We sell garden machines online under our own brand. Our customers with mid-sized lawns want a robotic lawn mower that arrives by parcel and starts work the same day.

1. It tends lawns of 1,500 m² inside a buried boundary wire, and reports its position over the mobile network. We expect to sell 30,000 a year.
2. It mows for 2.5 hours on a charge.
3. It cuts at least 200 mm wide. The owner can set the height from 25 to 50 mm, in six steps or more, without tools.
4. It climbs a 35 per cent slope and passes between obstacles 600 mm apart.
5. To suit our carton and carrier, it is at most 700 mm long, 300 mm high and 12.5 kg with battery.
6. It notices a bump from any side, and being lifted, also when somebody carries it with one hand. It meets EN 50636-2-107. The blades stand still within 2 s of a stop or a lift.
7. It docks by itself, nose first, in our charging station. The station's tongue carries two upward contact strips, 56 mm apart between centres and 144 mm above the ground, with 21 V and 2 A.
8. It lives outdoors all season in sun, rain and wet clippings, and is hosed clean: IP55.
9. It ships assembled, with its battery inside and its motors dead. Owners must be able to change blades, wheels and battery with common hand tools, because whole mowers sent back cost us the margin.
10. Works cost, without the station, is to stay under 230 euros.

The maker should be a garden-machinery firm with its own plastics moulding, metal presses, machining and assembly lines. It should also have regular suppliers of castings, rubber, powder metal, wire and tube parts, sheet plastics, motors, batteries and electronics.

# The design

**What the lawn and the slope ask**

1. *Drive torque.* I allow 11 kg. A 35 per cent slope pulls back with 11 × 9.81 × 0.33 = 36 N, and I add 10 N for rolling in grass. At a wheel radius of 109 mm, each of two driven wheels needs 46 × 0.109 / 2 = 2.5 N m. The gearmotors are rated 4.5 N m, with 7.5 N m at peak.

2. *Pace.* At 184 degrees a second the wheels give 0.35 m/s. With a 220 mm cut that is 0.35 × 0.22 × 3,600 = 277 m² an hour before overlap, or about 860 m² a charge. Recharging 5 Ah at 2 A takes a little over two and a half hours, so a full day covers the lawn about twice, overlaps included.

3. *Battery.* Mean draw is 29 W. One row of five 18650 cells of 2.5 Ah holds 45 Wh and lasts 1.6 h. Three rows last long enough but cost half as many cells again as two. I take two rows: 18 V, 5 Ah, 90 Wh. With 2 Ah cells they would hold 72 Wh and miss the 2.5 hours by about a minute, with no reserve for ageing. The larger cells make the pack dearer and charging longer.

**Two driven wheels behind, two casters in front**

4. Four driven wheels would grip better, but need two more gearmotors, which the cost aim rules out. With two, I drive the rear. About two thirds of the weight lies there, and more moves there on a climb. The casters trail by 30 mm and let the mower turn on the spot. The cutter sits between the axles.

5. The cover is 496 mm wide, which leaves 52 mm a side in a 600 mm passage.

**Feeling a bump from every side**

6. Motor current could report collisions without moving parts. But climbing already takes 46 N of push, so the threshold would have to lie above that. Instead, a loose cover floats over a sealed chassis on four rubber posts. At 2.2 N/mm each, 26 N moves it 3 mm. Three pegs under the hood end the float at 6 mm, in rubber-lined rings on the lid.

7. Each post stands on a plunger that rises 7 mm. Magnets in plungers and pegs are read by Hall sensors through the closed lid, so no sensor needs an opening.

8. The carry handle is in the cover's tail, so carrying the mower also lifts the cover. The posts' heads snap into the hood. They carry 27 N on a rear post when the mower hangs, and let go at about 75 N; both are estimates. A jerk could use up that margin and drop the chassis on a foot: the heads need a lock that only a hand tool opens, which slows wheel changes. A screw driven into a head would twist the soft rubber below it. How the lock holds without that, and how a tool reaches it under trim and rails, has to be worked out.

9. The hood is ASA, which keeps its colour in the sun without paint. Skirt and bumper are tough PP, for knocks.

**Cutting on a small battery**

10. A fixed steel bar 220 × 40 × 2 mm would hold about 18 J at 2,400 rpm and give it to whatever it meets. Three swinging blades weigh about 2.5 g and hold under 1 J each, and they fold back. A 50 W motor drives their disc directly with 0.2 N m.

11. Height is set by a knob. A motorised lift would add a motor, a driver and a sensor, and the cost aim decides against it. A face cam with 48 mm lead gives 40 mm of lift over 300 degrees, in nine settings 5 mm apart. The cutter weighs about 11 N, so it turns the cam back with 11 × 48 / 2π = 84 N mm. The detent holds about 0.3 N m.

12. A comb with 8 mm gaps surrounds the blades and moves with them. It runs right round: an opening toward the nose would let more grass in, but also a child's hand.

**Keeping hose water out**

13. Tub and lid are PP-GF30, stiff, cheap and indifferent to moisture. A 4 mm sponge cord lies in a groove 2.8 mm deep, squeezed by 30 per cent. A rubber bellows closes the gap round the moving cutter. O-rings seal drive mounts, knob and keys; lip seals close the turning shafts; a membrane vent levels the pressure.

14. The drive mounts are PBT-GF30 with only the bearing seat bored. Die-cast aluminium would need more machining and a coating, against the cost aim.

**Stopping and docking**

15. The stop key works two normally closed switches in series. They clear a latch that cuts the motor supply and brakes all three motors without the controller. Only the start key sets it again.

16. Two sprung bronze contacts trail over the station's strips. The tongue lifts them 2.5 mm, for about 3.8 N each, and ramps limit the lift to 5 mm.

17. A sealed 16 A switch under the tail disconnects the motors for shipping. Their peaks add up to about 12 A, behind a 15 A fuse.

**How the pieces are made**

- At 30,000 a year the housings, covers, wheels and most cutter parts are injection moulded. Walls are mostly 2.5 to 3.8 mm, and edges where the cover's mould halves shut on each other mostly lean 5 degrees.
- Tyres are moulded onto the wheels, and the wheels round sintered stainless hubs.
- Bellows and bump buffers are pressed rubber.
- Blades are stamped, hardened and ground; their screws are cold headed. Contacts and detent leaf come from progressive dies. Caster stems are bent stainless rod.
- The cutter hub is turned aluminium.
- Foam pads and the status film are die cut.
- Gearmotors, cutter motor, battery, radio, bearings, seals, rubber mounts, magnets, switch and vent are bought.

**Order of assembly and service**

1. Fit switch, vent, grommet and guide rods to the tub.
2. Build the cutter module on the bench. Lower it in, then fit bellows and clamp from below.
3. Press bearing, gearmotor and then lip seal into each mount. Fit both drives and the casters.
4. Fit battery strap, main board, cord seal and charging contacts.
5. Build the lid with radio, console, keys, sensor boards, posts and buffers.
6. Plug in the four looms. Their loops let the lid be laid aside. The cutter's leads have slack for its 40 mm stroke. Close the lid with twelve screws.
7. Fit knob, wheels, cutter hub, shield and blade disc, then the battery through its hatch.
8. Join hood, trim, rails, bumper and skirt, and snap the cover onto its posts.

Blades and battery come off from below with hand tools. For a wheel, the cover is first pulled off its posts. The lid stays closed.

**Check against the brief**

- *Lawn, wire and position:* pace met on paper, 860 × 24 / (3.1 + 2.6) = about 3,600 m² a day, overlaps included, for 1,500 m²; wire coils and radio are fitted. Coverage of 1,500 m² is to be tested.
- *Run time of 2.5 h:* met on paper, 18 × 5 / 29 = 3.1 h. The cells can lose about 19 per cent of their capacity before it falls short. The mean draw is to be measured, and so is the charge lost to the diode behind the station's 21 V, all of which five full cells need.
- *Cut:* met on paper, 220 mm wide, 20 to 60 mm high in nine settings. Whether enough grass comes through the comb for an even cut is to be tested.
- *Slope:* torque met, 2.5 against 4.5 N m. Grip is to be tested: the rear wheels need a friction coefficient near 0.7 on wet grass, before weight shifts back. Should they slip, they need deeper cleats or more of the weight before release.
- *Passage:* met, 496 mm wide for 600 mm.
- *Size and mass:* met, about 630 of 700 mm long, 273 of 300 mm high and, by estimate, 11 of 12.5 kg.
- *Bump and lift:* the cover moves for both; sensor thresholds are to be tested. Safe carrying with one hand is missed until the posts' heads have their lock.
- *Blade stop in 2 s:* to be tested. The disc's inertia is about 0.0008 kg m², so 0.0008 × 251 / 0.2 = 1.0 s if braking equals rated torque.
- *EN 50636-2-107:* to be tested. The comb runs right round, because at an open front only the 54 mm hem and about 147 mm of reach from nose to blades would protect, and a child's hand fits in there. One weak spot is below the comb. Its teeth end 6 mm below the blades, at the top setting 60 − 6 = 54 mm above the ground, so a flat hand still passes under them: whether it can touch the blades from there, and whether enough grass still enters, is to be tested. The gaps are another: the blades' tips pass 116 − 110 = 6 mm behind the comb's outer face, so a small child's fingertip may reach them through 8 mm. That is to be tested too. If fingers touch the blades, the teeth must reach lower or stand closer; a 200 mm cut would also set the tips 10 mm further in.
- *Docking:* the contacts match the station's strips, 56 mm apart and 144 mm up; repeated docking is to be tested.
- *IP55:* to be tested.
- *Shipping and service:* the motors are dead with the switch off. Whether the battery's lead lets the pack down far enough to unplug is to be tried; otherwise it must be longer.
- *Cost:* not costed, so 230 euros isn't shown; bought parts, mouldings and assembly must be priced before release. Two drives, ten cells, the hand-set height and moulded mounts serve it.

Two more trade-offs remain. The handle leaves about 30 mm to the chassis rim, and is itself about 19 mm thick. With its inner wall 8 mm further forward the gap would be 22 mm, tight for gloved fingers, and with a poor grip 11 kg can fall. Whether 30 mm is enough is to be tried with gloves. A wider gap would move the handle back, for which 70 mm of length are free. On paving, sixteen cleats make the drive axle rise and fall by up to 1.8 mm.

The post locks are not in the model below yet. Next:

1. Work out, draw and test the post locks.
2. Test the comb, and try the handle with gloves; release waits for all three, and for the other open points above.

design.py (build123d, millimetres) builds the pieces and their assembly, and ends with product, the parts list, where each made piece names the folder of its shop programs. Its other words: bodies: what moves as one, the first standing still; joins: how the copies of a body hold; joints: a tree, each at 0 in the pose drawn; stops: copies that meet at the end of a range; couples: gears, screws, belts and cables; followers: pushed along until they touch; rolls: how it runs on the floor; springs: their two ends; cables: drawn only; order: each copy with the way it comes from, and how far; show: about six seconds of the product at work; along: threaded on before the wire is fixed; slings: cloth or cord fast to two bodies; bends: pressed aside as the other moves; yearly: how many are made in a year; spec: the ratings, loads, sizes and flows of such a product; drives: what moves each axis; unit: two parts of one bought reducer or screw. Part 1 of 4:

FILE: design.py
"""Robotic lawn mower for 1,500 m2: a sealed chassis on two driven wheels and two casters, under a floating cover.

x runs from the nose (minus) to the tail, the mower's left side is -y, z is up.
"""
import math
from functools import cache
from itertools import accumulate

from build123d import *
from build123d.topology import SkipClean


# ---------------------------------------------------------------- main axes
AXLE_X, WHEEL_R = 152, 109              # drive axle; radius over the cleats
AXLE_Z = 108.4                          # the wheel stands on the heel of a cleat
SPINDLE_X = -57                         # cutter, height cam and knob share this axis

# ---------------------------------------------------------------- cover
COVER_WALL, SKIRT_WALL, SEAM = 3.5, 3.8, 0.6
SIDE_Y, SIDE_DRAFT, HEM_Z = 248, 1.5, 49
# A ring is half of a line round the body, from the nose back into the wheel arch: (x, y, z).
SKIRT_RINGS = [
    [(x, y, 36) for x, y in [(-315, 0), (-310, 55), (-297, 118), (-278, 180), (-262, 218), (-240, 240), (-205, 249), (-150, 252), (-60, 253), (30, 253), (110, 238), (170, 150), (190, 0)]],
    [(-312, 0, 101), (-307, 54, 101), (-294, 116, 102), (-276, 179, 104), (-260, 216, 106), (-238, 238, 104), (-204, 246, 96), (-150, 249, 92), (-60, 250, 93), (30, 250, 99), (110, 234, 100), (168, 148, 100), (188, 0, 100)],
    [(-309, 0, 107), (-304, 53, 107), (-291, 115, 108), (-274, 176, 112), (-258, 215, 114), (-236, 237, 113), (-202, 244, 105), (-150, 242, 102), (-60, 240, 105), (30, 238, 111), (106, 219, 112), (164, 143, 112), (184, 0, 112)],
    [(-297, 0, 160), (-294, 50, 160), (-282, 112, 161), (-264, 172, 164), (-248, 207, 166), (-225, 230, 167), (-192, 238, 169), (-150, 237, 172), (-60, 237, 179), (31, 234, 188), (104, 212, 190), (160, 139, 190), (180, 0, 190)],
    [(-293, 0, 170), (-290, 49, 170), (-278, 110, 171), (-260, 170, 174), (-244, 204, 176), (-222, 226, 177), (-190, 234, 179), (-150, 232, 183), (-60, 231, 191), (31, 228, 201), (102, 206, 203), (157, 136, 203), (177, 0, 203)],
    [(x, y, 220) for x, y in [(-277, 0), (-274, 46), (-263, 104), (-246, 161), (-231, 193), (-210, 214), (-182, 220), (-145, 218), (-60, 219), (31, 219), (100, 200), (154, 133), (174, 0)]],
]
HOOD_RINGS = [
    [(x, y, 150) for x, y in [(-297, 0), (-294, 50), (-281, 112), (-263, 172), (-247, 206), (-224, 229), (-190, 236), (-155, 236), (-135, 236), (-115, 235), (-60, 233), (31, 232), (120, 208), (185, 140), (215, 0)]],
    [(-295, 0, 168), (-292, 50, 168), (-279, 111, 169), (-261, 171, 172), (-245, 204, 174), (-222, 227, 175), (-189, 234, 177), (-155, 234, 179), (-135, 234, 180), (-115, 233, 181), (-60, 231, 187), (31, 229, 195), (120, 205, 194), (183, 138, 188), (213, 0, 186)],
    [(-290, 0, 185), (-287, 49, 185), (-275, 109, 187), (-257, 168, 190), (-242, 200, 192), (-218, 222, 193), (-186, 230, 195), (-152, 230, 198), (-131, 229, 200), (-111, 228, 202), (-58, 225, 208), (31, 222, 216), (120, 199, 214), (179, 133, 205), (208, 0, 203)],
    [(-267, 0, 205), (-264, 45, 205), (-252, 100, 206), (-234, 152, 209), (-221, 179, 211), (-200, 200, 213), (-170, 209, 216), (-138, 211, 220), (-115, 211, 222), (-95, 210, 225), (-48, 208, 231), (33, 204, 241), (116, 181, 236), (168, 120, 224), (194, 0, 221)],
    [(-239, 0, 224), (-236, 40, 224), (-225, 87, 226), (-208, 129, 229), (-195, 152, 232), (-178, 169, 235), (-151, 177, 240), (-120, 181, 244), (-97, 182, 246), (-76, 181, 248), (-34, 180, 252), (37, 176, 258), (108, 153, 253), (152, 101, 241), (174, 0, 237)],
    [(-200, 0, 241), (-198, 33, 241), (-190, 71, 242), (-177, 103, 244), (-166, 121, 246), (-151, 134, 249), (-128, 141, 252), (-100, 143, 255), (-78, 143, 257), (-58, 142, 259), (-22, 139, 262), (38, 131, 266), (96, 117, 263), (132, 78, 254), (150, 0, 250)],
    [(x, y, 273) for x, y in [(-150, 0), (-149, 24), (-143, 51), (-133, 74), (-124, 87), (-112, 96), (-94, 101), (-72, 102), (-54, 102), (-38, 101), (-8, 99), (38, 92), (78, 80), (104, 52), (117, 0)]],
]
# The scoop in each flank, in upright arcs from its front edge back into the wheel cover: low end, high end and bulge
SCOOP_ARCS = [((-179, 238, 194), (-88, 180, 255), 0.5), ((-158, 236, 192), (-65, 178, 254), 0.5), ((-30, 234, 193), (-30, 174, 258), 5.5), ((70, 231, 200), (70, 172, 261), 5.5)]
SEAM_LINE = [(-340, 163), (-290, 167), (-249, 171), (-198, 175), (-131, 181), (-65, 188), (35, 198), (130, 202), (230, 202), (340, 202)]
# The hump over both wheels, in sections along y: (y, front x, rear x, top z, fullness of the front and of the rear)
ARCH_ROWS = [(0, 52, 312, 262, 2.4, 3.2), (55, 50, 311, 262, 2.4, 3.2), (108, 41, 308, 262, 2.4, 3.2), (150, 27, 303, 262, 2.5, 2.8), (186, 15, 296, 261, 2.6, 2.45), (209, 12, 288, 257, 2.75, 2.25), (224, 15, 278, 249, 2.8, 2.3), (238, 22, 262, 230, 2.6, 2.35), (254, 33, 240, 194, 2.2, 2.6)]
ARCH_WAIST = 112
BEVEL_AT, BEVEL_R, BEVEL_SLOPE = (115, 45), 165, 2.2         # the cone that bevels each wheel cover
ARCH_SEAM = [(-16, 244), (24, 236), (63, 229), (105, 221), (146, 211), (198, 188), (240, 161), (278, 134), (330, 100)]
NOSE_HEM = [(-300, 54), (-245, 58), (-120, HEM_Z)]
HEM_CURVE = [(110, HEM_Z), (150, 62), (187, 90), (215, 133), (238, 160)]
TAIL_HEM = (267, 176)
APRON_Y, APRON_Z = (132, 150), 60                           # the tail's apron meets an obstacle before the chassis does; half widths and hem
GRIP_X, GRIP_Y, GRIP_Z, GRIP_RIBS = 294, 55, 150, (0, 30, 60)       # the carry handle is in the cover, so that a lift by it is sensed
NOSE_FLANGE = (16, 3)                                       # inside the skirt's top edge: wide and thick
BUMPER_LINE = [(-330, 111.4), (-304, 111), (-283, 112.5), (-252, 118), (-230, 128), (-213, 146), (-201, 166), (-195, 186)]
BUMPER_GROOVES = (131, 151)                                 # steps that draw upward
SLOT_Y, SLOT_Z, SLOT_R, SLOT_LIP = (78, 70), 124, 20, 11    # half width at the top and at the sill; its lip's depth
# Rim of the window (rails and trim), in rings from the outer foot to the inner lip
CROWN_RINGS = [
    [(-218, 0, 236), (-214, 45, 236), (-202, 98, 237), (-184, 139, 239), (-166, 156, 241), (-138, 163, 244), (-102, 158, 250), (-55, 153, 254), (-36, 151, 258), (25, 145, 263), (62, 139, 264), (95, 134, 264), (180, 117, 261), (235, 104, 254), (268, 86, 246), (283, 52, 237), (286, 0, 235)],
    [(-212, 0, 242), (-208, 44, 242), (-196, 96, 243), (-179, 135, 245), (-162, 151, 247), (-136, 157, 250), (-102, 153, 255), (-55, 148, 258), (-36, 146, 265), (25, 140, 268), (62, 134, 269), (95, 129, 268), (180, 112, 265), (233, 100, 260), (265, 83, 254), (281, 50, 249), (284, 0, 248)],
    [(-190, 0, 251), (-187, 41, 251), (-177, 88, 252), (-163, 121, 253), (-149, 136, 255), (-128, 142, 257), (-98, 140, 261), (-54, 135, 264), (-35, 133, 268), (25, 128, 271), (62, 122, 272), (93, 115, 272), (180, 100, 270), (230, 91, 268), (260, 77, 265), (274, 47, 264), (277, 0, 264)],
    [(-133, 0, 256), (-133, 30, 256), (-132, 60, 256), (-127, 85, 257), (-118, 102, 258), (-103, 112, 260), (-84, 116, 263), (-53, 117, 266), (-35, 118, 268), (25, 116, 272), (60, 109, 273), (88, 99, 273), (180, 89, 272), (226, 85, 271), (255, 73, 270), (267, 45, 270), (270, 0, 270)],
    [(-120, 0, 248), (-120, 26, 248), (-119, 52, 248), (-115, 73, 249), (-107, 86, 249), (-95, 93, 250), (-79, 95, 252), (-50, 96, 254), (-32, 95, 256), (23, 91, 260), (55, 81, 260), (83, 72, 260), (180, 67, 260), (222, 67, 259), (246, 61, 259), (255, 39, 259), (256, 0, 259)],
]
CROWN_WALL, CROWN_GAP = 3, 0.9
MOAT = (1.6, 0.8)                                           # the wall is thinned round each boss, against sink marks; wide and deep
SHELF_Z = (227, 246)                                        # the hood's sunk shelf under trim and rails
SHELF_LINE = [(-335, SHELF_Z[0]), (-105, SHELF_Z[0]), (-62, SHELF_Z[1]), (243, SHELF_Z[1]), (281, 222), (335, 222)]
SHELF_R, FOOT_GAP = 1.75, 2                                 # the radius at the shelf's edge, and how far trim and rails stand clear of the shelf there
COVES = [(-340, 106, 1.75), (120, 266, 1.75), (266, 340, 0.6)]      # the radius under the hood's rim, from and to along x
TRIM_END = [(-9, 84), (-34, 119), (-98, 155), (-101, 200)]  # where the red trim meets the rails, whose points are blunt
TRIM_END_Z, TRIM_GAP, TRIM_END_WALL = 250, 0.4, 2.4         # the joint leans about this height; half its gap, and the wall that closes the trim
PANEL_SEAM = [(-201, 0), (-198, 46), (-187, 92), (-171, 128), (-150, 146), (-124, 151)]
PANEL_END = [(-59, 121), (-59, 90)]
TAB_EDGE = [(-245, 0), (-243, 30), (-238, 54), (-230, 66), (-218, 72)]
TAB_ROOT = [(-206, 75), (-213, 40), (-216, 0)]
POINTER_AT, POINTER_SIZE, POINTER_Z, POINTER_TILT = (-133, 0), (15, 24), 255.6, 6
# Screws of the cover: (x, y, z of the joint, direction to the wall)
BUMPER_LUGS = [(-266, 99, 167, 160), (-219, 204, 171, 135)]
SKIRT_LUGS = [(-150, 216, 177, 90), (-70, 215, 185.5, 90), (0, 212, 193, 90)]
NOSE_LUGS, TAIL_LUGS = [(-262, 129, 113, 165)], [(289, 72, 200, 0)]
ARCH_LUGS = [(120, 206, 239, 80), (232, 153, 236, 55)]
LUG_WALL, LUG_PLAY = 2.7, 1.6
TRIM_SCREWS = [(-175, 48), (-135, 124)]
RAIL_SCREWS = [(5, 121), (120, 101), (228, 86)]
POSTS = [(-152, 92, SHELF_Z[0]), (190, 92, SHELF_Z[1])]     # the cover floats on four posts
PEGS = [(-166, 0, SHELF_Z[0]), (140, 96, SHELF_Z[1])]       # three pegs carry the collision magnets and end the cover's float
PEG_D, PEG_L, FLOAT, LIFT = 24, 62, 6, 7                    # and the cover's play
BUFFER_D, BUFFER_H, BUFFER_T, PEG_RING = 46, 14, 2, (51, 52)        # the rubber sleeve that a peg strikes, and its ring, across and high
MAGNET_D, MAGNET_H, MAGNET_SEAT = 8, 3, 8.2
SOCKET_D, SOCKET_RISE, SOCKET_LAND = 10, 5, 2.5             # a funnel in the shelf leads each post's head to its hole

# ---------------------------------------------------------------- thread-forming screws (thread, pilot, clearance, boss)
BIG, SMALL = (3.9, 3.1, 4.5, 8), (2.9, 2.3, 3.4, 6)

# ---------------------------------------------------------------- mouldings
INSIDE, OUTSIDE = 0.5, 1.5                  # radii inside and outside a corner, in walls
ROOT_R, BOSS_ROOT_R = 1, 0.6                # radii at the root of a rib, and of a small boss
SHUT_OFF = 5                                # the lean of an edge along which a mould's halves shut on each other

# ---------------------------------------------------------------- chassis
WALL, RIM_Z, TUB_DRAFT = 3.5, 150, 1.5
TUB_PLAN, TUB_R = [(-215, 92), (-161, 146), (255, 146)], 26
FRONT_FLOOR, REAR_FLOOR, STEP_X = 108, 62, 64
WELL_Z, WELL_D, WELL_BORE = 125, 148, 80                    # the raised well that the bellows hangs in
CORD_D, GROOVE, GROOVE_R = 4, (0.2, 5.4, 2.8), 0.6          # cord seal; its groove from, to and deep, and the radius in it
LIP_RADIUS = 1.5                                            # at the root of the lid's lip, and on the tub's edge beside it
LID_SCREWS = [(-228, 46), (-135, 159), (-45, 159), (55, 159), (228, 159), (268, 76)]
LID_Z, SPINE_Z = (163, 182), 215                            # top of the lid at the front and at the rear, and under the console
LID_RAMP, LID_RAMP_R = (40, 62), 10                         # where the lid rises, and the radius at both ends
FLOOR_CLIPS, LID_CLIPS, KEEL_Y, KEEL_X = [(-110, -112), (20, -112)], [(-82, 112), (-28, 112)], 134, -100
LID_RIBS = [(-110, 82), (-55, 89), (0, 90), (120, 65), (210, 63)]
SWITCH_AT, SWITCH_D, VENT_AT, GROMMET_Z, GROMMET_D = (222, -114), 23, (222, 114), 128, 8
SWITCH_GLAND, VENT_GLAND = (11.9, 13.25, 0.78), (5.95, 7.9, 1.15)      # the grooves of their O-rings: from, to and deep
BATTERY_X, BATTERY_SIZE, CELL_D = 156, (100, 74, 38), 19    # 5S2P of 18650 cells, in their sleeve
FOAM_T, FOAM_FITTED, PAD_R, PAD_LAP = 3, 2, 6, 8             # the pad seals the hatch and holds the battery up
HATCH_T, HATCH_RIB, HATCH_SCREWS = 3, 5, [(BATTERY_X - 34, 52), (BATTERY_X + 34, 52)]
BATTERY_SOCKET, PACK_R = (30, 18), 1.5
STRAP_Z, STRAP_WALL, STRAP_SCREWS = 76, 2.5, [(94, 24), (218, 24)]
PCB, BOARD_R, BOARD_HOLE = 1.6, 3, 3.2
MAIN_X, MAIN_SIZE, MAIN_Z = 165, (130, 170), 134
MAIN_TOWERS, MAIN_POSTS = [(106, 78), (224, 78)], [(118, 0), (198, 0)]
SENSOR_X, SENSOR_SIZE, SENSOR_Z, SENSOR_SCREWS = -163, (44, 204), LID_Z[0] - 7, [(-150, 30), (-174, 84)]
REAR_X, REAR_SIZE, REAR_Z, REAR_SCREWS = 165, (66, 208), LID_Z[1] - 7, [(162, 70), (192, 70)]
KEYS_X, KEYS_SIZE, KEYS_Z, KEYS_SCREWS = 158, (132, 62), 204.1, [(152, 17), (198, 17)]
RADIO_X, RADIO_Z, RADIO_SIZE, RADIO_SCREWS = 45, 221, (56, 52, 6), [(45, 21.5)]
# Plugs: name of the lead, then kind, x, y and turn
MAIN_PLUGS = {"left motor": (8, 110, -50, 90), "cutter": (8, 110, 20, 90), "right motor": (8, 110, 61, 90), "battery": (6, 216, 6, 0), "switch": (4, 216, -42, 90), "charge": (2, 110, -18, 90),
              "front sensors": (0, 190, 78, 0), "rear sensors": (0, 190, 69, 0), "keys": (0, 215, 66, 0), "radio": (0, 215, 57, 0)}
PLUG_SIZES = {8: (16, 8, 17), 6: (13, 8, 17), 4: (10, 8, 17), 2: (7, 8, 17), 0: (22, 4.6, 9)}      # Micro-Fit 3.0 by ways; 0 is a 10-way JST PH
SENSOR_PLUG_AT, REAR_PLUG_AT, KEYS_PLUG_AT, RADIO_PLUG_AT, SWITCH_TABS = (-148, 58), (165, 94), (120, 0), (66, 0), (-3.5, 3.5)
WIRE_D, LOOM_D, GROMMET_PITCH, TERMINAL_L = 2, 4, 3, 15

# ---------------------------------------------------------------- drive
WHEEL_Y, WHEEL_W, RIM_R, TREAD_R, CLEATS, CLEAT_W = 186, 26, 97, 104, 16, 4
WHEEL_TURN = {-1: 15, 1: 7}
GEAR_Y, GEAR_D, GEAR_L, MOTOR_L, RATIO = 157, 42, 58, 50, 150                  # gearmotor
GEAR_PCD, SHAFT_D, HEX_AF, HEX_Z = 36, 12, 10, (25, 45)
SPLINES, SPLINE_R, SPLINE_L, HUB_END_D = 12, (9, 10.6), 12, 15                  # the steel hub in each wheel
MOUNT_HALF, MOUNT_PITCH, MOUNT_T, PORT_D = 31, 25, 3.5, 48
PORT_GLAND, PORT_LEAD = (50.8, 2.6), (2, 18)                                    # seat of a 47 x 2 O-ring, across and long; its lead-in to ISO 3601-2, long and degrees
GEAR_WASHER, MOTOR_WASHER = (3.2, 6, 0.5), (4.3, 9, 0.8)                        # they seal the motors' screws
CASTER_X, CASTER_Y, TRAIL, ROLLER_R, ROLLER_W = -185, 159, 30, 42, 52
STEM_D, STEM_TOP, STEM_RUN_Z, STEM_LEG_Y, STEM_R, STEM_END = 10, 160, 93, 50, 15, -20
TOWER_Z, ARM_ROOTS, ARM_REACH, HUB_END, ROLLER_PITCH = 115, [(-178, 123), (-157, 138)], 40, -10, 20
BUSH, WASHER, PIN_D, PIN_L = (10.2, 12, 7, 18, 1), (10.5, 20, 2), 3, 16       # bore before the press fit closes it, outside, length, flange, its thickness
PIN_OFF, PLAY, BUSH_FIT = BUSH[4] + WASHER[2] + PIN_D / 2, 0.3, 0.08           # a bush's seat is so much under its size

# ---------------------------------------------------------------- cutter and its lift, drawn at 40 mm
BLADE_Z, STROKE, KNOB_TURN, SETTINGS = 40, 20, 150, 9
LEAD = 360 * STROKE / KNOB_TURN
BLADE, BLADE_TIP, BLADE_HOLE, BLADE_BEVEL, PIVOT_R = (35, 18, 0.6), 21.6, 6.3, 20, 88
DISC_D, DISC_Z, PAD_Z, HUB_PCD, HUB_D, HUB_NECK, HUB_PILOT, HUB_Z = 195, 50, 41.1, 32, 44, 20, 12, 68
INSERT = (5.6, 8, 8, 1)                                     # the hole that it is melted into, its length, its head across and thick
SHIELD_R, SHIELD_Z, SHIELD_T, SHIELD_PCD = 116, (47, 62), 3, 64
TOOTH_Z, TOOTH_HALF, TOOTH_PITCH = BLADE_Z - 6, 2, 8        # in degrees; the comb runs right round the blades, with 8 mm gaps
CUP_Z, CUP_D, CUP_FLOOR, CUP_WALL = (70, 181), 74, 80, 2.5
BELLOWS_T, BELLOWS_FOLDS, COLLAR, LIP_R = 1.4, 4, 8, 35.4
FLANGE_R, FLANGE_T, SQUEEZE = 60, 2, 0.8                    # the bellows' top flange, and what its clamp leaves of rubber's thickness
CLAMP_D, CLAMP_T, CLAMP_SCREWS = (111, 144), 3, [polar(66, a) for a in range(0, 360, 60)]
FOLD_R = (52, 40)                                           # deep, so that the cutter sinks by its own weight
COLLAR_D = CUP_D - 1.4                                      # stretched 2 % over the motor cup
CUTTER_D, CUTTER_L, CUTTER_PCD, CUTTER_SHAFT = 57, 50, 42, 8
ROD_Y, ROD_D, ROD_L, ROD_Z, LUG_Z = 48, 6, 100, 127, 160
SLIDE_BUSH, SLIDE_Z = (6.2, 8, 8, 12, 1), (157, 199)        # two bushes on the left rod guide the cup; the right rod only keeps it from turning
RING_SCREWS = [polar(42.5, a) for a in (35, 145, 215, 325)]
FRAME_Z, FRAME_T, FRAME_HALF, FRAME_SCREWS = (139.5, 210), 3, (27, 65), [(-14, 86), (14, 86)]
CAM_R, COLUMN_R, FOLLOWER_R, FOLLOWER_IN, RAMP_OVER = (22.5, 26), 8.2, 2.5, 20, 12
STEM_Z, KNOB_STEM_D, STEM_FLAT, STEM_FLOAT = (200, 247), 9.8, 1.2, 0.9      # the detent wheel's shaft floats in the frame, and runs in the console's collar
COLLAR_Z, KNOB_GLAND, KNOB_WASHER = 238, (13.3, 2.6), (4.3, 16, 1)          # the seat of a 10 x 2 O-ring, across and deep
DETENT_D, DETENT_Z, NOTCH_DEPTH, LEAF_X, LEAF_SCREWS, LEAF = 56, (213, 217), 1.8, 20.5, (38, 48), (14, 0.8, 4.8)
NOTCH_HALF, NOTCH_FLANK = 3.75, 40

# ---------------------------------------------------------------- console
CONSOLE_WALL, CONSOLE_Z, SHOULDER_Z, DECK_Z, DIAL_Z, TAIL_Z = 2.5, 217, 251, 262, 232, 243
CONSOLE_R, GASKET, PANEL_R = 14, (3, -3.6), 2
CONSOLE_PLAN = [(-108, 80), (24, 82), (76, 58), (244, 54)]
DECK_PLAN = [(-103, 73), (22, 77), (71, 51), (238, 41)]
DECK_CURVE, DECK_END = [(-118, 243), (-60, 250), (0, 257), (45, 260.6), (86, DECK_Z)], 196
POCKET_FLOOR, POCKET_RIM = [(-135, 51), (-12, 46), (6, 28)], [(-135, 66), (-2, 63), (42, 29)]
POCKET_R, POCKET_BLEND, DIAL_SEAM = 9, 5, (1.2, 1, 0.5)     # the seam round the dial's plate: from the wall, wide and deep
STRIP_EDGES = ([(147, 38), (108, 39.5), (69, 43), (38, 54.5), (2, 68)], [(25, 73), (44, 62.5), (70, 49), (104, 45.5), (147, 43)])
STRIP_T, STRIP_Z, STRIP_LEG = 1.2, 240, [(-6, 71), (-10, 109), (19, 107), STRIP_EDGES[1][0]]
CONSOLE_SCREWS = [(-94, 66), (-6, 37), (231, 41)]
PANEL_X, PANEL_Y, PANEL_T, LAMP_X, LAMP_Y, LAMP_D = (90, 145), 34, 0.5, 101, (-25.5, -8.5, 8.5, 25.5), 5
START_X, START_Y, START_FLOOR, START_STEM, START_GAP = (149, 195), 36, 254, 172, 0.4
STOP_X, STOP_Y, STOP_Z, STOP_STEM, STOP_CROWN = (198, 238), 39, 270, 216, 70
STOP_FOOT, STOP_SLEEVE = TAIL_Z + 4, (11.4, 14.4)           # where the key's legs end; the sleeve that ends its travel, inside and outside
KEY_TRAVEL, KEY_STEM_D, KEY_STEM_Z, KEY_SPRING = 1.8, 8, 236.5, (10.6, 0.7, 6.5) # the spring's outside, wire and fitted length
PUSHER_D, PUSHER_TOP, PUSHER_FLANGE, KEY_TUBE_D = 12, 242, (16, 2), 16         # the pusher lengthens each key's guide to 34 mm and more
KEY_PAD, KEY_SWITCH_Y = (16, 3, 8.4, 5), 6                                     # the pad stands 0.5 over the switches, and takes up the overtravel
KEY_SHIM, KEY_GLAND = (9, 15, 0.5), (1.2, 2.2)                                 # the O-ring's seat, wide and deep
KNOB_D, KNOB_Z, KNURL_Z, KNURLS, KNURL_ROWS, CAP_D = 59, (233.5, 258), (237, 252), 48, 6, 46
KNOB_WALL = 2.5
CAP_PIN_AT, CAP_PIN_D = (-17, 0), 3                                            # it turns the cap's mark to the knob's flat
HOLDER_X, HOLDER_Y, HOLDER_Z, HOLDER_SCREW = (-282, -236), 57, (134, 158), (-234, 68)
CONTACT_AT, CONTACT_Z, CONTACT, RAMP_FOOT = (-273, 28), 155, (14, 0.5, 2), 146.5       # width, thickness, bend radius; ramps keep the tongue from overbending it
POST_WELL, POST_PITCH, POST_SEAT = 11.5, 15, 19
POST_RUBBER, POST_PLATE, POST_STUD = (15, 25), 1.5, (4, 6)                     # a bonded mount of 2.2 N/mm sideways, and its M4 studs


# ================================================================ shape helpers
CUT = Mode.SUBTRACT
SIDES = (-1, 1)


def tan(degrees):
    return math.tan(math.radians(degrees))


def polar(r, degrees, at=(0, 0)):
    return at[0] + r * math.cos(math.radians(degrees)), at[1] + r * math.sin(math.radians(degrees))


def pairs(points):
    """Each point and its twin on the other side of the mower."""
    return [(p[0], s * p[1], *p[2:]) for p in points for s in (SIDES if p[1] else (1,))]


def whole(half):
    """A closed outline from its half on +y."""
    return [*half, *((p[0], -p[1], *p[2:]) for p in half[::-1] if p[1])]


def twin(shape):
    return shape.mirror(Plane.XZ)


def loop(ring, guide):
    """The closed curve of a ring. Rings with the same guide run in step."""
    points, marks = [[Vector(p) for p in (*whole(half[::-1]), half[-1])] for half in (ring, guide)]
    run = [0, *accumulate((b - a).length for a, b in zip(marks, marks[1:]))]
    knots = [s / run[-1] for s in run]
    way = Vector(0, points[1].Y / knots[1], 0)
    return Edge.make_spline(points, [way, way], parameters=knots, scale=False)


def skin(rings, ruled=False):
    """The body through closed rings, each given by its half."""
    return Solid.make_loft([Wire([loop(ring, rings[len(rings) // 2])]) for ring in rings], ruled)


def evenly(rings, count):
    """More rings, at even steps, on curves that pass through the given ones and never overshoot them."""
    flat = [[v for p in ring for v in p] for ring in rings]
    steps = [math.dist(a, b) for a, b in zip(flat, flat[1:])]
    rates = [[(v - u) / h for u, v in zip(a, b)] for a, b, h in zip(flat, flat[1:], steps)]
    slopes = [rates[0], *([2 * p * q / (p + q) if p * q > 0 else 0 for p, q in zip(a, b)] for a, b in zip(rates, rates[1:])), rates[-1]]
    out = []
    for i in range(count):
        s, k = i * sum(steps) / (count - 1), 0
        while k < len(steps) - 1 and s > steps[k]:
            s, k = s - steps[k], k + 1
        t, h = s / steps[k], steps[k]
        row = [(1 + 2 * t) * (1 - t) ** 2 * a + t * (1 - t) ** 2 * h * p + t * t * (3 - 2 * t) * b + t * t * (t - 1) * h * q for a, b, p, q in zip(flat[k], flat[k + 1], slopes[k], slopes[k + 1])]
        out.append(list(zip(row[::3], row[1::3], row[2::3])))
    return out


def inset(rings, wall, past=(-2, 0)):
    """The rings of the face one wall further in. The two end rings stay level, and move up by past."""
    grid = [[Vector(p) for p in ring] for ring in rings]
    out = []
    for i, ring in enumerate(grid):
        row, line = [], [Vector(ring[1].X, -ring[1].Y, ring[1].Z), *ring, Vector(ring[-2].X, -ring[-2].Y, ring[-2].Z)]
        for j, p in enumerate(ring):
            back, ahead = p - line[j], line[j + 2] - p
            along = back.normalized() * ahead.length + ahead.normalized() * back.length
            a, b = [along.cross(grid[k + 1][j] - grid[k][j]).normalized() for k in (max(i - 1, 0), min(i, len(grid) - 2))]
            move = (a + b) * (wall / (1 + a.dot(b)))
            if i in (0, len(grid) - 1):
                across = grid[max(i, 1)][j] - grid[max(i, 1) - 1][j]
                move += across * ((past[i > 0] - move.Z) / across.Z)
            row.append(((p + move).X, (p + move).Y if p.Y else 0, (p + move).Z))
        out.append(row)
    return out


def outline(*runs):
    """A closed flat face: a list of points is a curve through them, a single point a corner."""
    edges, last, first = [], None, None
    for run in runs:
        points = [Vector(p) for p in (run if isinstance(run, list) else [run])]
        first = points[0] if first is None else first
        if last is not None and (last - points[0]).length > 1e-6:
            edges.append(Edge.make_line(last, points[0]))
        if len(points) > 1:
            edges.append(Edge.make_spline(points))
        last = points[-1]
    if (last - first).length > 1e-6:
        edges.append(Edge.make_line(last, first))
    return Face(Wire(edges))


def rounded(points, r):
    """A flat polygon with round corners."""
    face = outline(*points)
    return face.fillet_2d(r, face.vertices())


def upright(face, z0=0, z1=320):
    return Solid.extrude(face.moved(Location((0, 0, z0))), (0, 0, z1 - z0))


def across(face, y0=-300, y1=300):
    """A side view (x, z) drawn out along y."""
    return Solid.extrude(Plane.XZ.offset(-y0) * face, (0, y1 - y0, 0))


def turned(*points):
    """A body of revolution about z through (radius, z); a third number rounds that corner."""
    profile = outline(*(p if isinstance(p, list) else p[:2] for p in points))
    for r, z, radius in (p for p in points if isinstance(p, tuple) and p[2:]):
        profile = profile.fillet_2d(radius, [profile.vertices().sort_by_distance((r, z))[0]])
    return Solid.revolve(Plane.XZ * profile, 360, Axis.Z)


def cone(at, d0, d1, z0, z1):
    plane = Plane((at[0], at[1], z0))
    return Solid.make_cylinder(d0 / 2, z1 - z0, plane) if d0 == d1 else Solid.make_cone(d0 / 2, d1 / 2, z1 - z0, plane)


def peg(at, d, z_tip, z_root, draft=0.75):
    """A boss or a core pin: d across at its tip, and wider toward its root."""
    root = d + 2 * abs(z_root - z_tip) * tan(draft)
    return cone(at, d, root, z_tip, z_root) if z_root > z_tip else cone(at, root, d, z_root, z_tip)


def block(x0, x1, y0, y1, z0, z1):
    return Solid.make_box(abs(x1 - x0), abs(y1 - y0), abs(z1 - z0), Plane((min(x0, x1), min(y0, y1), min(z0, z1))))


def one(shapes):
    """The largest solid of a result."""
    return max((s for shape in (shapes if isinstance(shapes, list) else [shapes]) for s in shape.solids()), key=lambda s: s.bounding_box(optimal=False).diagonal)


def union(first, *others):
    with SkipClean():
        return one(first.fuse(*others))


def less(first, *others):
    with SkipClean():
        return one(first.cut(*others))


def scraps(first, *others):
    """Like less, with every solid that is left."""
    with SkipClean():
        rest = first.cut(*others)
    return [s for shape in (rest if isinstance(rest, list) else [rest]) for s in shape.solids()]


def common(first, *others):
    with SkipClean():
        for other in others:
            first = one(first.intersect(other))
    return first


def boss(at, z_tip, z_root, screw=BIG):
    """A screw boss, cored down to the wall that it stands on."""
    return less(peg(at, screw[3], z_tip, z_root, 0.6), pilot(at, z_tip, z_root + math.copysign(0.5, z_root - z_tip), screw))


def pilot(at, z_mouth, z_end, screw=BIG):
    """The core pin of a pilot hole."""
    start = z_mouth - math.copysign(0.5, z_end - z_mouth)
    return peg(at, screw[1] + 0.1 - 2 * abs(z_end - start) * tan(0.55), z_end, start, 0.55)


def hole(at, d, z0, z1):
    return cone(at, d, d, min(z0, z1), max(z0, z1))


def ring(bore, outside, z0, z1):
    return turned((bore / 2, z0), (outside / 2, z0), (outside / 2, z1), (bore / 2, z1))


def grown(points, by):
    """A polygon with every side moved outward."""
    corners = [Vector(p) for p in points]
    sides = list(zip(corners, corners[1:] + corners[:1]))
    turn = math.copysign(1, sum(a.cross(b).Z for a, b in sides))
    outward = [(b - a).normalized().cross(Vector(0, 0, turn)) for a, b in sides]
    moved = [p + (a + b) * (by / (1 + a.dot(b))) for p, a, b in zip(corners, outward[-1:] + outward[:-1], outward)]
    return [(p.X, p.Y) for p in moved]


def oblong(x0, x1, half):
    return [(x0, -half), (x1, -half), (x1, half), (x0, half)]


def drafted(face, z0, z1, degrees):
    """A flat outline at z0 drawn to z1, narrowing on its way."""
    return one(extrude(face.moved(Location((0, 0, z0))), abs(z1 - z0), dir=(0, 0, math.copysign(1, z1 - z0)), taper=degrees, mode=Mode.PRIVATE))


def walled(face, z0, z1, degrees):
    """Like drafted, with sides that are true planes and cones, and so take a fillet."""
    prism = upright(face, z0, z1)
    sides = [f for f in prism.faces() if abs(f.normal_at().Z) < 0.5]
    return prism.draft(sides, Plane((0, 0, z0), z_dir=(0, 0, z1 - z0)), degrees)


def creases(shape, where=lambda p: True, inside=True):
    """The sharp inside (or outside) corners whose middles lie where they should."""
    sides = {}
    for face in shape.faces():
        for edge in face.edges():
            if where(edge @ 0.5):
                sides.setdefault(edge, []).append((face.normal_at(edge @ 0.5), edge % 0.5))
    turns = {edge: both[0][0].cross(both[1][0]).dot(both[0][1]) for edge, both in sides.items() if len(both) == 2}
    return [edge for edge, turn in turns.items() if (-turn if inside else turn) > 0.3]


def at_height(*heights):
    """For creases: at one of these heights."""
    return lambda p: any(abs(p.Z - z) < 0.01 for z in heights)


def tapered(points, z0, z1, degrees):
    """A flat-sided prism on an outline at z0, narrowing toward z1."""
    low, high = [[(*p, z) for p in corners] for corners, z in ((grown(points, 0), z0), (grown(points, -abs(z1 - z0) * tan(degrees)), z1))]
    sides = zip(low, low[1:] + low[:1], high[1:] + high[:1], high)
    return Solid(Shell([Face(Wire.make_polygon(corners)) for corners in (low, high, *sides)])).fix()


def rib(a, b, thick, z_tip, z_root, draft=0.6):
    """A straight wall from a to b, thick at its tip."""
    a, b = Vector(a[:2]), Vector(b[:2])
    side = Vector(0, 0, thick / 2).cross((b - a).normalized())
    return tapered([a - side, b - side, b + side, a + side], z_tip, z_root, -draft)


# ================================================================ the cover's skin
def arch_section(y, front, rear, top, fullness, foot):
    middle, half, points = (front + rear) / 2, (rear - front) / 2, []
    for k in range(1, 12):
        c, s = polar(1, 15 * k)
        n = fullness[c > 0]
        r = (abs(c) ** n + s ** n) ** (-1 / n)
        points.append((middle + half * r * c, y, ARCH_WAIST + (top - ARCH_WAIST) * r * s))
    legs = [[(x + way * (ARCH_WAIST - z) * tan(3), y, z) for z in (ARCH_WAIST - 2, (ARCH_WAIST + foot) / 2, foot)] for x, way in ((rear + 1.5, 1), (front - 1.5, -1))]
    points = legs[0][::-1] + points + legs[1]
    return Wire([Edge.make_spline(points, parameters=list(range(len(points)))), Edge.make_line(points[-1], points[0])])


@cache
def arch(wall=0):
    """The hump over the wheels."""
    rows, sections = [(-r[0], *r[1:]) for r in ARCH_ROWS[:0:-1]] + ARCH_ROWS, []
    for k, (y, *sizes) in enumerate(rows):
        a, b = rows[max(k - 1, 0)], rows[min(k + 1, len(rows) - 1)]
        steps = [wall * math.hypot(1, (b[i] - a[i]) / (b[0] - a[0])) * way for i, way in ((1, 1), (2, -1), (3, -1))]
        sections.append(arch_section(y, *(v + step for v, step in zip(sizes, steps)), sizes[3:], 30 - wall))
    return Solid.make_loft(sections)


def bevels(wall=0):
    """The rings that bevel the two wheel covers."""
    r, y = BEVEL_R - wall * math.hypot(1, BEVEL_SLOPE), SIDE_Y - 4
    bevel = turned((r - 14 * BEVEL_SLOPE, y + 14), (r + 40 * BEVEL_SLOPE, y - 40), (r + 40 * BEVEL_SLOPE, y + 14))
    return [Plane((BEVEL_AT[0], 0, BEVEL_AT[1]), x_dir=(0, 0, -1), z_dir=(0, s, 0)) * bevel for s in SIDES]


def flanks(wall=0):
    """The room between the two flat sides."""
    low, high = SIDE_Y - wall + HEM_Z * tan(SIDE_DRAFT), SIDE_Y - wall - (320 - HEM_Z) * tan(SIDE_DRAFT)
    return Solid.extrude(Plane.YZ.offset(-400) * outline((-low, 0), (low, 0), (high, 320), (-high, 320)), (800, 0, 0))


@cache
def skirt_body(wall=0):
    rings = inset(SKIRT_RINGS, wall, (-2, 2)) if wall else SKIRT_RINGS
    return common(union(skin(rings, ruled=True), less(arch(wall), *bevels(wall))), flanks(wall))


@cache
def dome(wall=0):
    rings = evenly(HOOD_RINGS, 13)
    return skin(inset(rings, wall, (-2, -wall)) if wall else rings)


def scoops(wall=0):
    def section(low, high, bulge):
        low, high = Vector(low), Vector(high)
        out = (high - low).cross(Vector(0, 0, 1).cross(high - low)).normalized()
        corner = Vector(low.X, low.Y, high.Z + 20)
        return Wire([Edge.make_three_point_arc(low, (low + high) / 2 + out * bulge, high), Edge.make_line(high, corner), Edge.make_line(corner, low)])
    scoop = Solid.make_loft([section(*arc) for arc in SCOOP_ARCS], True).moved(Location((0, *polar(wall, 225))))
    return [scoop, twin(scoop)]


@cache
def above_seam(gap):
    return across(outline([(x, z - gap) for x, z in SEAM_LINE], (340, 330), (-340, 330)))


@cache
def hood_zone(gap=0):
    """What lies above the seam and between the wheel covers."""
    def plan(z):
        side = [(x, y + gap + (z - 245) * tan(3)) for x, y in ARCH_SEAM]
        return outline((-335, 290), (side[0][0], 290), side, [(x, -y) for x, y in side[::-1]], (side[0][0], -290), (-335, -290)).outer_wire().moved(Location((0, 0, z)))
    return common(above_seam(gap), Solid.make_loft([plan(100), plan(325)], True))


@cache
def above_hem():
    sides = across(outline((-420, NOSE_HEM[0][1]), *NOSE_HEM, HEM_CURVE, TAIL_HEM, (420, TAIL_HEM[1]), (420, 400), (-420, 400)), -380, 380)
    half = [(APRON_Y[1], TAIL_HEM[1] + 16), (APRON_Y[0], APRON_Z), (GRIP_Y + 8, APRON_Z), (GRIP_Y, GRIP_Z)]
    return union(sides, Solid.extrude(Plane.YZ.offset(GRIP_X - 6) * rounded(half + [(-y, z) for y, z in half[::-1]], 10), (120, 0, 0)))


@cache
def bumper_zone(gap=0):
    line = [(x + gap * (k > 3), z - gap) for k, (x, z) in enumerate(BUMPER_LINE)]
    return across(outline((-420, line[0][1]), line, (line[-1][0] + 10, 290), (-420, 290)))


def above_shelf(drop=0):
    return across(outline(*[(x, z - drop) for x, z in SHELF_LINE], (335, 330), (-335, 330)), -260, 260)


def spread(ring, by):
    """A ring moved outward in plan."""
    line = [Vector(p[0], p[1]) for p in [(ring[1][0], -ring[1][1]), *ring, (ring[-2][0], -ring[-2][1]) if not ring[-1][1] else (2 * ring[-1][0] - ring[-2][0], 2 * ring[-1][1] - ring[-2][1])]]
    ways = [((b - a).normalized() * (c - b).length + (c - b).normalized() * (b - a).length).normalized() for a, b, c in zip(line, line[1:], line[2:])]
    steps = by if isinstance(by, list) else [by] * len(ring)
    return [(p[0] - way.Y * step, p[1] + way.X * step if p[1] else 0, *p[2:]) for p, way, step in zip(ring, ways, steps)]


def leaned(ring, z, degrees, by=0):
    """The level ring at z of a wall that runs through ring, by further out, and leans out by degrees as it rises."""
    return [(x, y, z) for x, y, _ in spread(ring, [by + (z - p[2]) * tan(degrees) for p in ring])]


def funnel(ring, degrees, by):
    return Solid.make_loft([Wire([loop(leaned(ring, z, degrees, by), CROWN_RINGS[2])]) for z in (208, 290)], True)


@cache
def crown_body(wall=0):
    """The ring round the window, solid down to a level foot."""
    rings = [leaned(CROWN_RINGS[0], 205, -0.7), *CROWN_RINGS, leaned(CROWN_RINGS[-1], 205, 1.5)]
    if wall:
        rings = inset(rings, wall, (-2, -2))
    edges = [loop(ring, CROWN_RINGS[2]) for ring in rings]
    faces = [Face.make_surface_from_curves(a, b) for a, b in zip(edges, edges[1:])]
    return Solid(Shell([*faces, Face(Wire([edges[0]]), [Wire([edges[-1]])])])).fix()


@cache
def crown_room():
    """The room under trim and rails, rounded behind the ridge and where the two walls begin."""
    room = crown_body(CROWN_WALL)
    rings = ShapeList(edge for edge in room.edges() if edge.is_closed and edge.center().Z > SHELF_Z[0]).sort_by(SortBy.LENGTH)
    return room.fillet(INSIDE * CROWN_WALL, [*rings[:2], rings[-1]])


def tab_prism(gap=0):
    edge, root = spread(TAB_EDGE, gap), [(x + gap, y + gap * bool(y)) for x, y in TAB_ROOT]
    return upright(outline([(x, -y) for x, y in edge[:0:-1]] + edge, root + [(x, -y) for x, y in root[-2::-1]]), 200, 260)


def trim_zone(gap=0):
    """It leans back as it rises, so that the ends of trim and rails both draw."""
    return tapered(grown(whole([*TRIM_END, (-300, TRIM_END[-1][1])]), gap + (TRIM_END_Z - 200) * tan(SHUT_OFF)), 200, 300, SHUT_OFF)


@cache
def above_foot():
    """Trim and rails stand on the shelf; their outer wall ends above the radius at its edge."""
    return less(above_shelf(), *scraps(block(-330, 330, -250, 250, 215, 260), above_shelf(-FOOT_GAP), funnel(CROWN_RINGS[0], SHUT_OFF, -6)))


def lugs(rows):
    return [(x, s * y, z, s * way) for x, y, z, way in rows for s in SIDES]


def lug_column(x, y, z, way, reach):
    """A lug's outline from its underside upward; the cavity's steel fills it above the lug, and shuts on the core along its sides."""
    points = [(reach + 1, -8.5), (reach + 1, 8.5), (-3, 7), (-6.5, 3.5), (-6.5, -3.5), (-3, -7)]
    return Location((x, y, 0), way) * common(tapered(points, z - LUG_WALL, 280, -SHUT_OFF), tapered(oblong(-40, reach, 40), z - LUG_WALL - 1, 290, -2))


def lug_seat(x, y, z, way):
    """The pocket for the hood's boss, and the screw's hole; both leave room for the shrinkage of two large mouldings."""
    bore, pocket = (BIG[0] + LUG_PLAY) / 2, (BIG[3] + LUG_PLAY) / 2
    return Location((x, y, z)) * turned((0, -4), (bore, -4), (bore, 0), (pocket, 0), (pocket, 6), (0, 6))


def moats(thinned, points, screw):
    """What is taken from the back of a wall round each boss. thinned: the room behind the thinner wall."""
    return [common(thinned, peg(p, screw[3] + 1 + 2 * MOAT[0], p[2] + 46, p[2], 0.6)) for p in points]


def peg_tips():
    return [(x, y, z - PEG_L) for x, y, z in pairs(PEGS)]


# ================================================================ cover pieces
HOOD_LUGS = lugs(BUMPER_LUGS + SKIRT_LUGS + ARCH_LUGS + TAIL_LUGS)


def shelved(wall, radius=0):
    """The hood's body with the shelf sunk into it, or the room that lies one wall further in. The step down to the shelf is thinner, against sink marks.
    The radius rounds the shelf's edge, and the valley between flank and hump."""
    pocket = common(funnel(CROWN_RINGS[0], 1, CROWN_GAP + 0.8 * wall), above_shelf(wall))
    if radius:
        pocket = pocket.fillet(radius, [edge for edge in creases(pocket, lambda p: p.Z <= SHELF_Z[1] + 1, inside=False) if edge.geom_type != GeomType.LINE])
    body = less(union(less(dome(wall), *scoops(wall)), arch(wall)), pocket)
    return body.fillet(radius, creases(body, lambda p: 0 < p.X < AXLE_X and abs(p.Y) > 150 and p.Z > 160)) if radius else body


def hood_room():
    """The room under the hood, rounded where the skin turns down to the shelf. The radius pauses where dome and hump meet, and is small in the tail's wedge."""
    room, parts = shelved(COVER_WALL), []
    for x0, x1, radius in [*COVES, (COVES[0][1], COVES[1][0], 0)]:
        part = common(room, block(x0, x1, -300, 300, 0, 320))
        rim = [edge for edge in creases(part, lambda p: p.Z > 215 and abs(p.Y) < 150 and x0 + 1 < p.X < x1 - 1, inside=False) if edge.geom_type != GeomType.LINE]
        parts.append(part.fillet(radius, rim) if radius else part)
    return union(*parts)


@cache
def hood_solids():
    """The hood's outside, and what is kept of it."""
    r, tip, hump = SOCKET_D / 2, PEG_D / 2 - 2.4, MAGNET_SEAT / 2 + 2.1
    peg_room = turned((0, MAGNET_H + 2.4), (hump, MAGNET_H + 2.4, ROOT_R), (hump + 0.1, 2.5, ROOT_R), (tip, 2.5, ROOT_R), (tip + 1, PEG_L + 1), (0, PEG_L + 1))
    # each peg's magnet lies outside its floor, between two drains
    root, neck = PEG_L - COVER_WALL, PEG_D / 2 + (PEG_L - COVER_WALL) * tan(1)
    peg_wall = less(turned((0, 0), (PEG_D / 2, 0), (neck, root, INSIDE * COVER_WALL), (neck + 3, root), (neck + 3, PEG_L - 1), (0, PEG_L - 1)), hole((0, 0), MAGNET_SEAT, -1, MAGNET_H), *(hole((0, s * (hump + tip) / 2), 2.6, -1, 3) for s in SIDES))
    dimple = turned((0, -1), (r + SOCKET_RISE + 3.5, -1), (r + 2.5, SOCKET_RISE), (0, SOCKET_RISE))
    socket = turned((0, -5), (r + SOCKET_RISE - SOCKET_LAND + 5, -5), (r, SOCKET_RISE - SOCKET_LAND), (r, SOCKET_RISE + 1), (0, SOCKET_RISE + 1))
    outside = less(union(shelved(0, SHELF_R), *(Location(p) * dimple for p in pairs(POSTS))), *(Location(p) * peg_room for p in peg_tips()))
    bosses = [boss(p, p[2], p[2] + 46) for p in HOOD_LUGS] + [rib((x + 2.5, y), (x + 16, y), 1.6, z + 3, z + 40) for x, y, z, _ in lugs(TAIL_LUGS)]
    holes = [hole(p, SMALL[2], z - 4, z + 1) for points, z in zip((TRIM_SCREWS, RAIL_SCREWS), SHELF_Z) for p in pairs(points)]
    wall = less(less(hood_zone(), hood_room()), *moats(shelved(COVER_WALL - MOAT[1]), HOOD_LUGS, BIG))
    kept = union(wall, *bosses, *(Location(p) * peg_wall for p in peg_tips()))
    return outside, less(kept, funnel(CROWN_RINGS[-1], -1, 0.6), tab_prism(0.5), *holes, *(Location(p) * socket for p in pairs(POSTS)))


def make_hood():
    outside, kept = hood_solids()
    with SkipClean(), BuildPart() as hood:
        add(outside)
        add(kept, mode=Mode.INTERSECT)
    return hood.part


@cache
def skirt_solids():
    """The skirt's outside, and the room in it."""
    plates = [less(Location(p[:2], p[3]) * block(-12, 16, -14, 14, p[2] - 6, p[2] + 1.2), lug_seat(*p)) for p in lugs(ARCH_LUGS)]
    outside = less(common(skirt_body(), above_hem()), hood_zone(SEAM), bumper_zone(SEAM))
    for p in lugs(NOSE_LUGS + SKIRT_LUGS + TAIL_LUGS):
        outside = less(outside, lug_seat(*p))
    columns = [lug_column(*p, reach) for rows, reach in ((NOSE_LUGS, 16), (SKIRT_LUGS, 30), (ARCH_LUGS, 15)) for p in lugs(rows)]
    nose = common(bumper_zone(SEAM + NOSE_FLANGE[1]), tapered(oblong(-340, -246, 270), 100, 280, -SHUT_OFF))
    flange = less(nose, skin([leaned(SKIRT_RINGS[2], z, -SHUT_OFF, -NOSE_FLANGE[0]) for z in (90, 290)], True))
    # the handle: a ribbed channel that is open below, under a roof with the tail's two screws
    x, y, z, _ = TAIL_LUGS[0]
    grip = [tapered(oblong(x - 8, 320, y + 8), z - LUG_WALL, 300, -SHUT_OFF), rib((GRIP_X, -GRIP_RIBS[-1] - 1.5), (GRIP_X, GRIP_RIBS[-1] + 1.5), 2.6, GRIP_Z + 1, z),
            *(rib(p, (318, p[1]), 1.6, GRIP_Z + 2, z) for p in pairs([(GRIP_X, y) for y in GRIP_RIBS]))]
    return union(outside, *plates), less(less(skirt_body(SKIRT_WALL), flange), *columns, *grip)


def make_skirt():
    outside, room = skirt_solids()
    with SkipClean(), BuildPart() as skirt:
        add(outside)
        add(room, mode=Mode.SUBTRACT)
    return skirt.part


def slot(grow=0):
    """The charging slot, which flares toward the station."""
    def mouth(x, flare):
        top, sill, z = SLOT_Y[0] + 6 + grow + flare, SLOT_Y[1] + grow + flare, SLOT_Z - grow - flare
        return Plane.YZ.offset(x) * rounded([(-top - 6, 250), (-sill, z), (sill, z), (top + 6, 250)], SLOT_R + grow + flare).outer_wire()
    tunnel = Solid.make_loft([mouth(-318, 6), mouth(-268, -12)], True)
    return less(tunnel, skin([leaned(SKIRT_RINGS[2], z, -11, -SLOT_LIP) for z in (100, 260)], True)) if grow else tunnel

@cache
def bumper_solids():
    """The bumper's outside, and the room behind it."""
    def groove(z):
        low, high = SKIRT_RINGS[2], SKIRT_RINGS[3]
        face = [tuple(p + (q - p) * (z - a[2]) / (b[2] - a[2]) for p, q in zip(a, b)) for a, b in zip(low, high)]
        step = less(block(-330, -238, -260, 260, z, z + 6), skin([leaned(face, z + h, -1.5, -0.8) for h in (-1, 7)], True))
        return scraps(step, block(-335, -220, -SLOT_Y[0] - 9, SLOT_Y[0] + 9, z - 2, z + 8))
    band = less(common(skin(SKIRT_RINGS, ruled=True), bumper_zone()), hood_zone(SEAM), slot())
    # two cored towers, each with a rib to the wall, reach down to the skirt's nose
    towers, roof = lugs(NOSE_LUGS), BUMPER_LUGS[0][2]
    band = union(band, *(hole(p, BIG[3] + 3, p[2] - 1, p[2] + 10) for p in towers))
    outside = less(band, *(cut for z in BUMPER_GROOVES for cut in groove(z)), *(lug_seat(*p) for p in lugs(BUMPER_LUGS)), *(peg(p, 3.6, p[2] + 16, roof + 10, 0.6) for p in towers))
    supports = [shape for x, y, z, way in towers for shape in (
        less(peg((x, y), BIG[3], z, roof, 0.6), pilot((x, y), z, z + 13.5)), rib(polar(3, way, (x, y)), polar(32, way, (x, y)), 1.4, z + 5, roof), lug_column(x, y, roof + 0.5, way, 30))]
    room = less(skin(inset(SKIRT_RINGS, COVER_WALL, (-2, 2)), ruled=True), slot(2.6), *(lug_column(*p, 30) for p in lugs(BUMPER_LUGS)), *supports)
    return outside, room


def make_bumper():
    outside, room = bumper_solids()
    with SkipClean(), BuildPart() as bumper:
        add(outside)
        add(room, mode=Mode.SUBTRACT)
    return bumper.part


@cache
def rail_solids():
    feet = [(*p, SHELF_Z[1]) for p in pairs(RAIL_SCREWS)]
    wall = less(less(above_foot(), trim_zone(TRIM_GAP), crown_room()), *moats(crown_body(CROWN_WALL - MOAT[1]), feet, SMALL))
    return crown_body(), union(wall, *(boss(p, p[2], 280, SMALL) for p in feet))


def make_rails():
    outside, kept = rail_solids()
    with SkipClean(), BuildPart() as rails:
        add(outside)
        add(kept, mode=Mode.INTERSECT)
    return rails.part


def pointer(wall=0):
    """The scallop that points at the dial's scale."""
    levels = ((206 - 2 * wall, 1.5, 0), (POINTER_Z - wall, -1, POINTER_TILT))
    return Solid.make_loft([Wire.make_ellipse(POINTER_SIZE[1] - wall + out, POINTER_SIZE[0] - wall + out, Plane((*POINTER_AT, z), (0, 1, 0), (-tan(tilt), 0, 1))) for z, out, tilt in levels], True)


@cache
def trim_solids():
    full = lambda half: [(x, -y) for x, y in half[:0:-1]] + half
    band = upright(outline(full(spread(PANEL_SEAM, 0.5)), full(spread(PANEL_SEAM, -0.5))[::-1]), 236, 280)
    ends = [rib((a[0], s * a[1]), (b[0], s * b[1]), 1, 249, 280, 0) for s in SIDES for a, b in zip([PANEL_SEAM[-1], PANEL_END[0]], PANEL_END)]
    seams = [piece for cut in (band, *ends) for piece in scraps(cut, crown_body(0.7))]
    crescent = Location(POINTER_AT) * upright(outline([(2, -16), (10.5, 0), (2, 16)], [(2, 16), (5, 0), (2, -16)]), POINTER_Z - 0.4, 262)
    nose = union(*(common(body, block(-260, -190, -90, 90, 210, 270)) for body in (crown_body(), dome())))
    tab = common(nose.fillet(ROOT_R, creases(nose, lambda p: abs(p.Y) < 80)), tab_prism())
    outside = less(union(less(common(crown_body(), trim_zone(-TRIM_GAP)), *seams), pointer(), tab), crescent)
    end = trim_zone(-TRIM_GAP - TRIM_END_WALL)
    room = common(crown_room(), end)
    room = room.fillet(BOSS_ROOT_R, creases(room, lambda p: p.Z > 205 and abs(p.Y) < 150 and end.shell().distance_to(p) < 0.01, inside=False))
    feet = [(*p, SHELF_Z[0]) for p in pairs(TRIM_SCREWS)]
    kept = less(less(above_foot(), room, pointer(CROWN_WALL)), *moats(crown_body(CROWN_WALL - MOAT[1]), feet, SMALL))
    return outside, union(kept, less(tab_prism(0.2), dome(COVER_WALL)), *(boss(p, p[2], 266, SMALL) for p in feet))


def make_trim():
    outside, kept = trim_solids()
    with SkipClean(), BuildPart() as trim:
        add(outside)
        add(kept, mode=Mode.INTERSECT)
    return trim.part


# ================================================================ chassis
def tub_plan(out=0):
    return rounded(grown(whole(TUB_PLAN), out), TUB_R + out)


def on_axle(side, y, turn=0):
    """The place on the drive axle at y on that side, with z pointing outward."""
    return Location((AXLE_X, side * y, AXLE_Z)) * Rot(0, turn, 0) * Rot(-90 * side, 0, 0)


def on_spindle(z=0, turn=0):
    return Location((SPINDLE_X, 0, z), turn)


def on_grommet():
    """On the outer face of the tub's nose, with z pointing forward."""
    return Location((TUB_PLAN[0][0] + (RIM_Z - GROMMET_Z) * tan(TUB_DRAFT), 0, GROMMET_Z)) * Rot(0, -90 - TUB_DRAFT, 0)


def grommet_hole(reach=3):
    return Solid.make_cylinder(GROMMET_D / 2, reach + WALL + 2, Plane((TUB_PLAN[0][0] - reach, 0, GROMMET_Z), z_dir=(1, 0, 0)))


MOUNT_SCREWS = [(a * MOUNT_PITCH, b * MOUNT_PITCH) for a in SIDES for b in SIDES]
BAY = oblong(BATTERY_X - BATTERY_SIZE[0] / 2, BATTERY_X + BATTERY_SIZE[0] / 2, BATTERY_SIZE[1] / 2)
CUTTER_FEET = [(SPINDLE_X + x, y) for x, y in pairs(FRAME_SCREWS)]


def bend_radii(wall, inner):
    """Of a shell's outer body, or of the room in it: the radii of its inside and its outside corners. The wall stays even round both."""
    return (INSIDE * wall, OUTSIDE * wall)[::-1 if inner else 1]


@cache
def tub_body(wall=0):
    floor, slant, (hollow, full) = FRONT_FLOOR + wall, wall * 1.02, bend_radii(WALL, wall)
    with BuildPart() as body:
        add(walled(tub_plan(-wall + bool(wall) * tan(TUB_DRAFT)), RIM_Z + bool(wall), REAR_FLOOR + wall, TUB_DRAFT))
        add(across(outline((-300, floor), (STEP_X + slant - 0.2 * wall, floor), (STEP_X + slant + 0.2 * (FRONT_FLOOR - 40), 40), (-300, 40))), mode=CUT)
        add(cone((SPINDLE_X, 0), WELL_D + 2 * wall + 3, WELL_D + 2 * wall, FRONT_FLOOR - 1, WELL_Z + wall), mode=CUT)
        fillet(creases(body.part), hollow)
        fillet(creases(body.part, lambda p: p.Z < RIM_Z, inside=False), full)
    return body.part


def port():
    """The bore for a motor mount's spigot. Its O-ring slides down a lead-in with round edges into the seat."""
    r, seat, (lead, angle) = PORT_D / 2, PORT_GLAND[0] / 2, PORT_LEAD
    mouth, floor = seat + lead * tan(angle), -lead - PORT_GLAND[1]
    return turned((0, 1), (mouth + 1, 1), (mouth + 1, 0), (mouth, 0, 0.3), (seat, -lead, 1), (seat, floor, 0.3), (r + 0.15, floor), (r, -18), (0, -18))
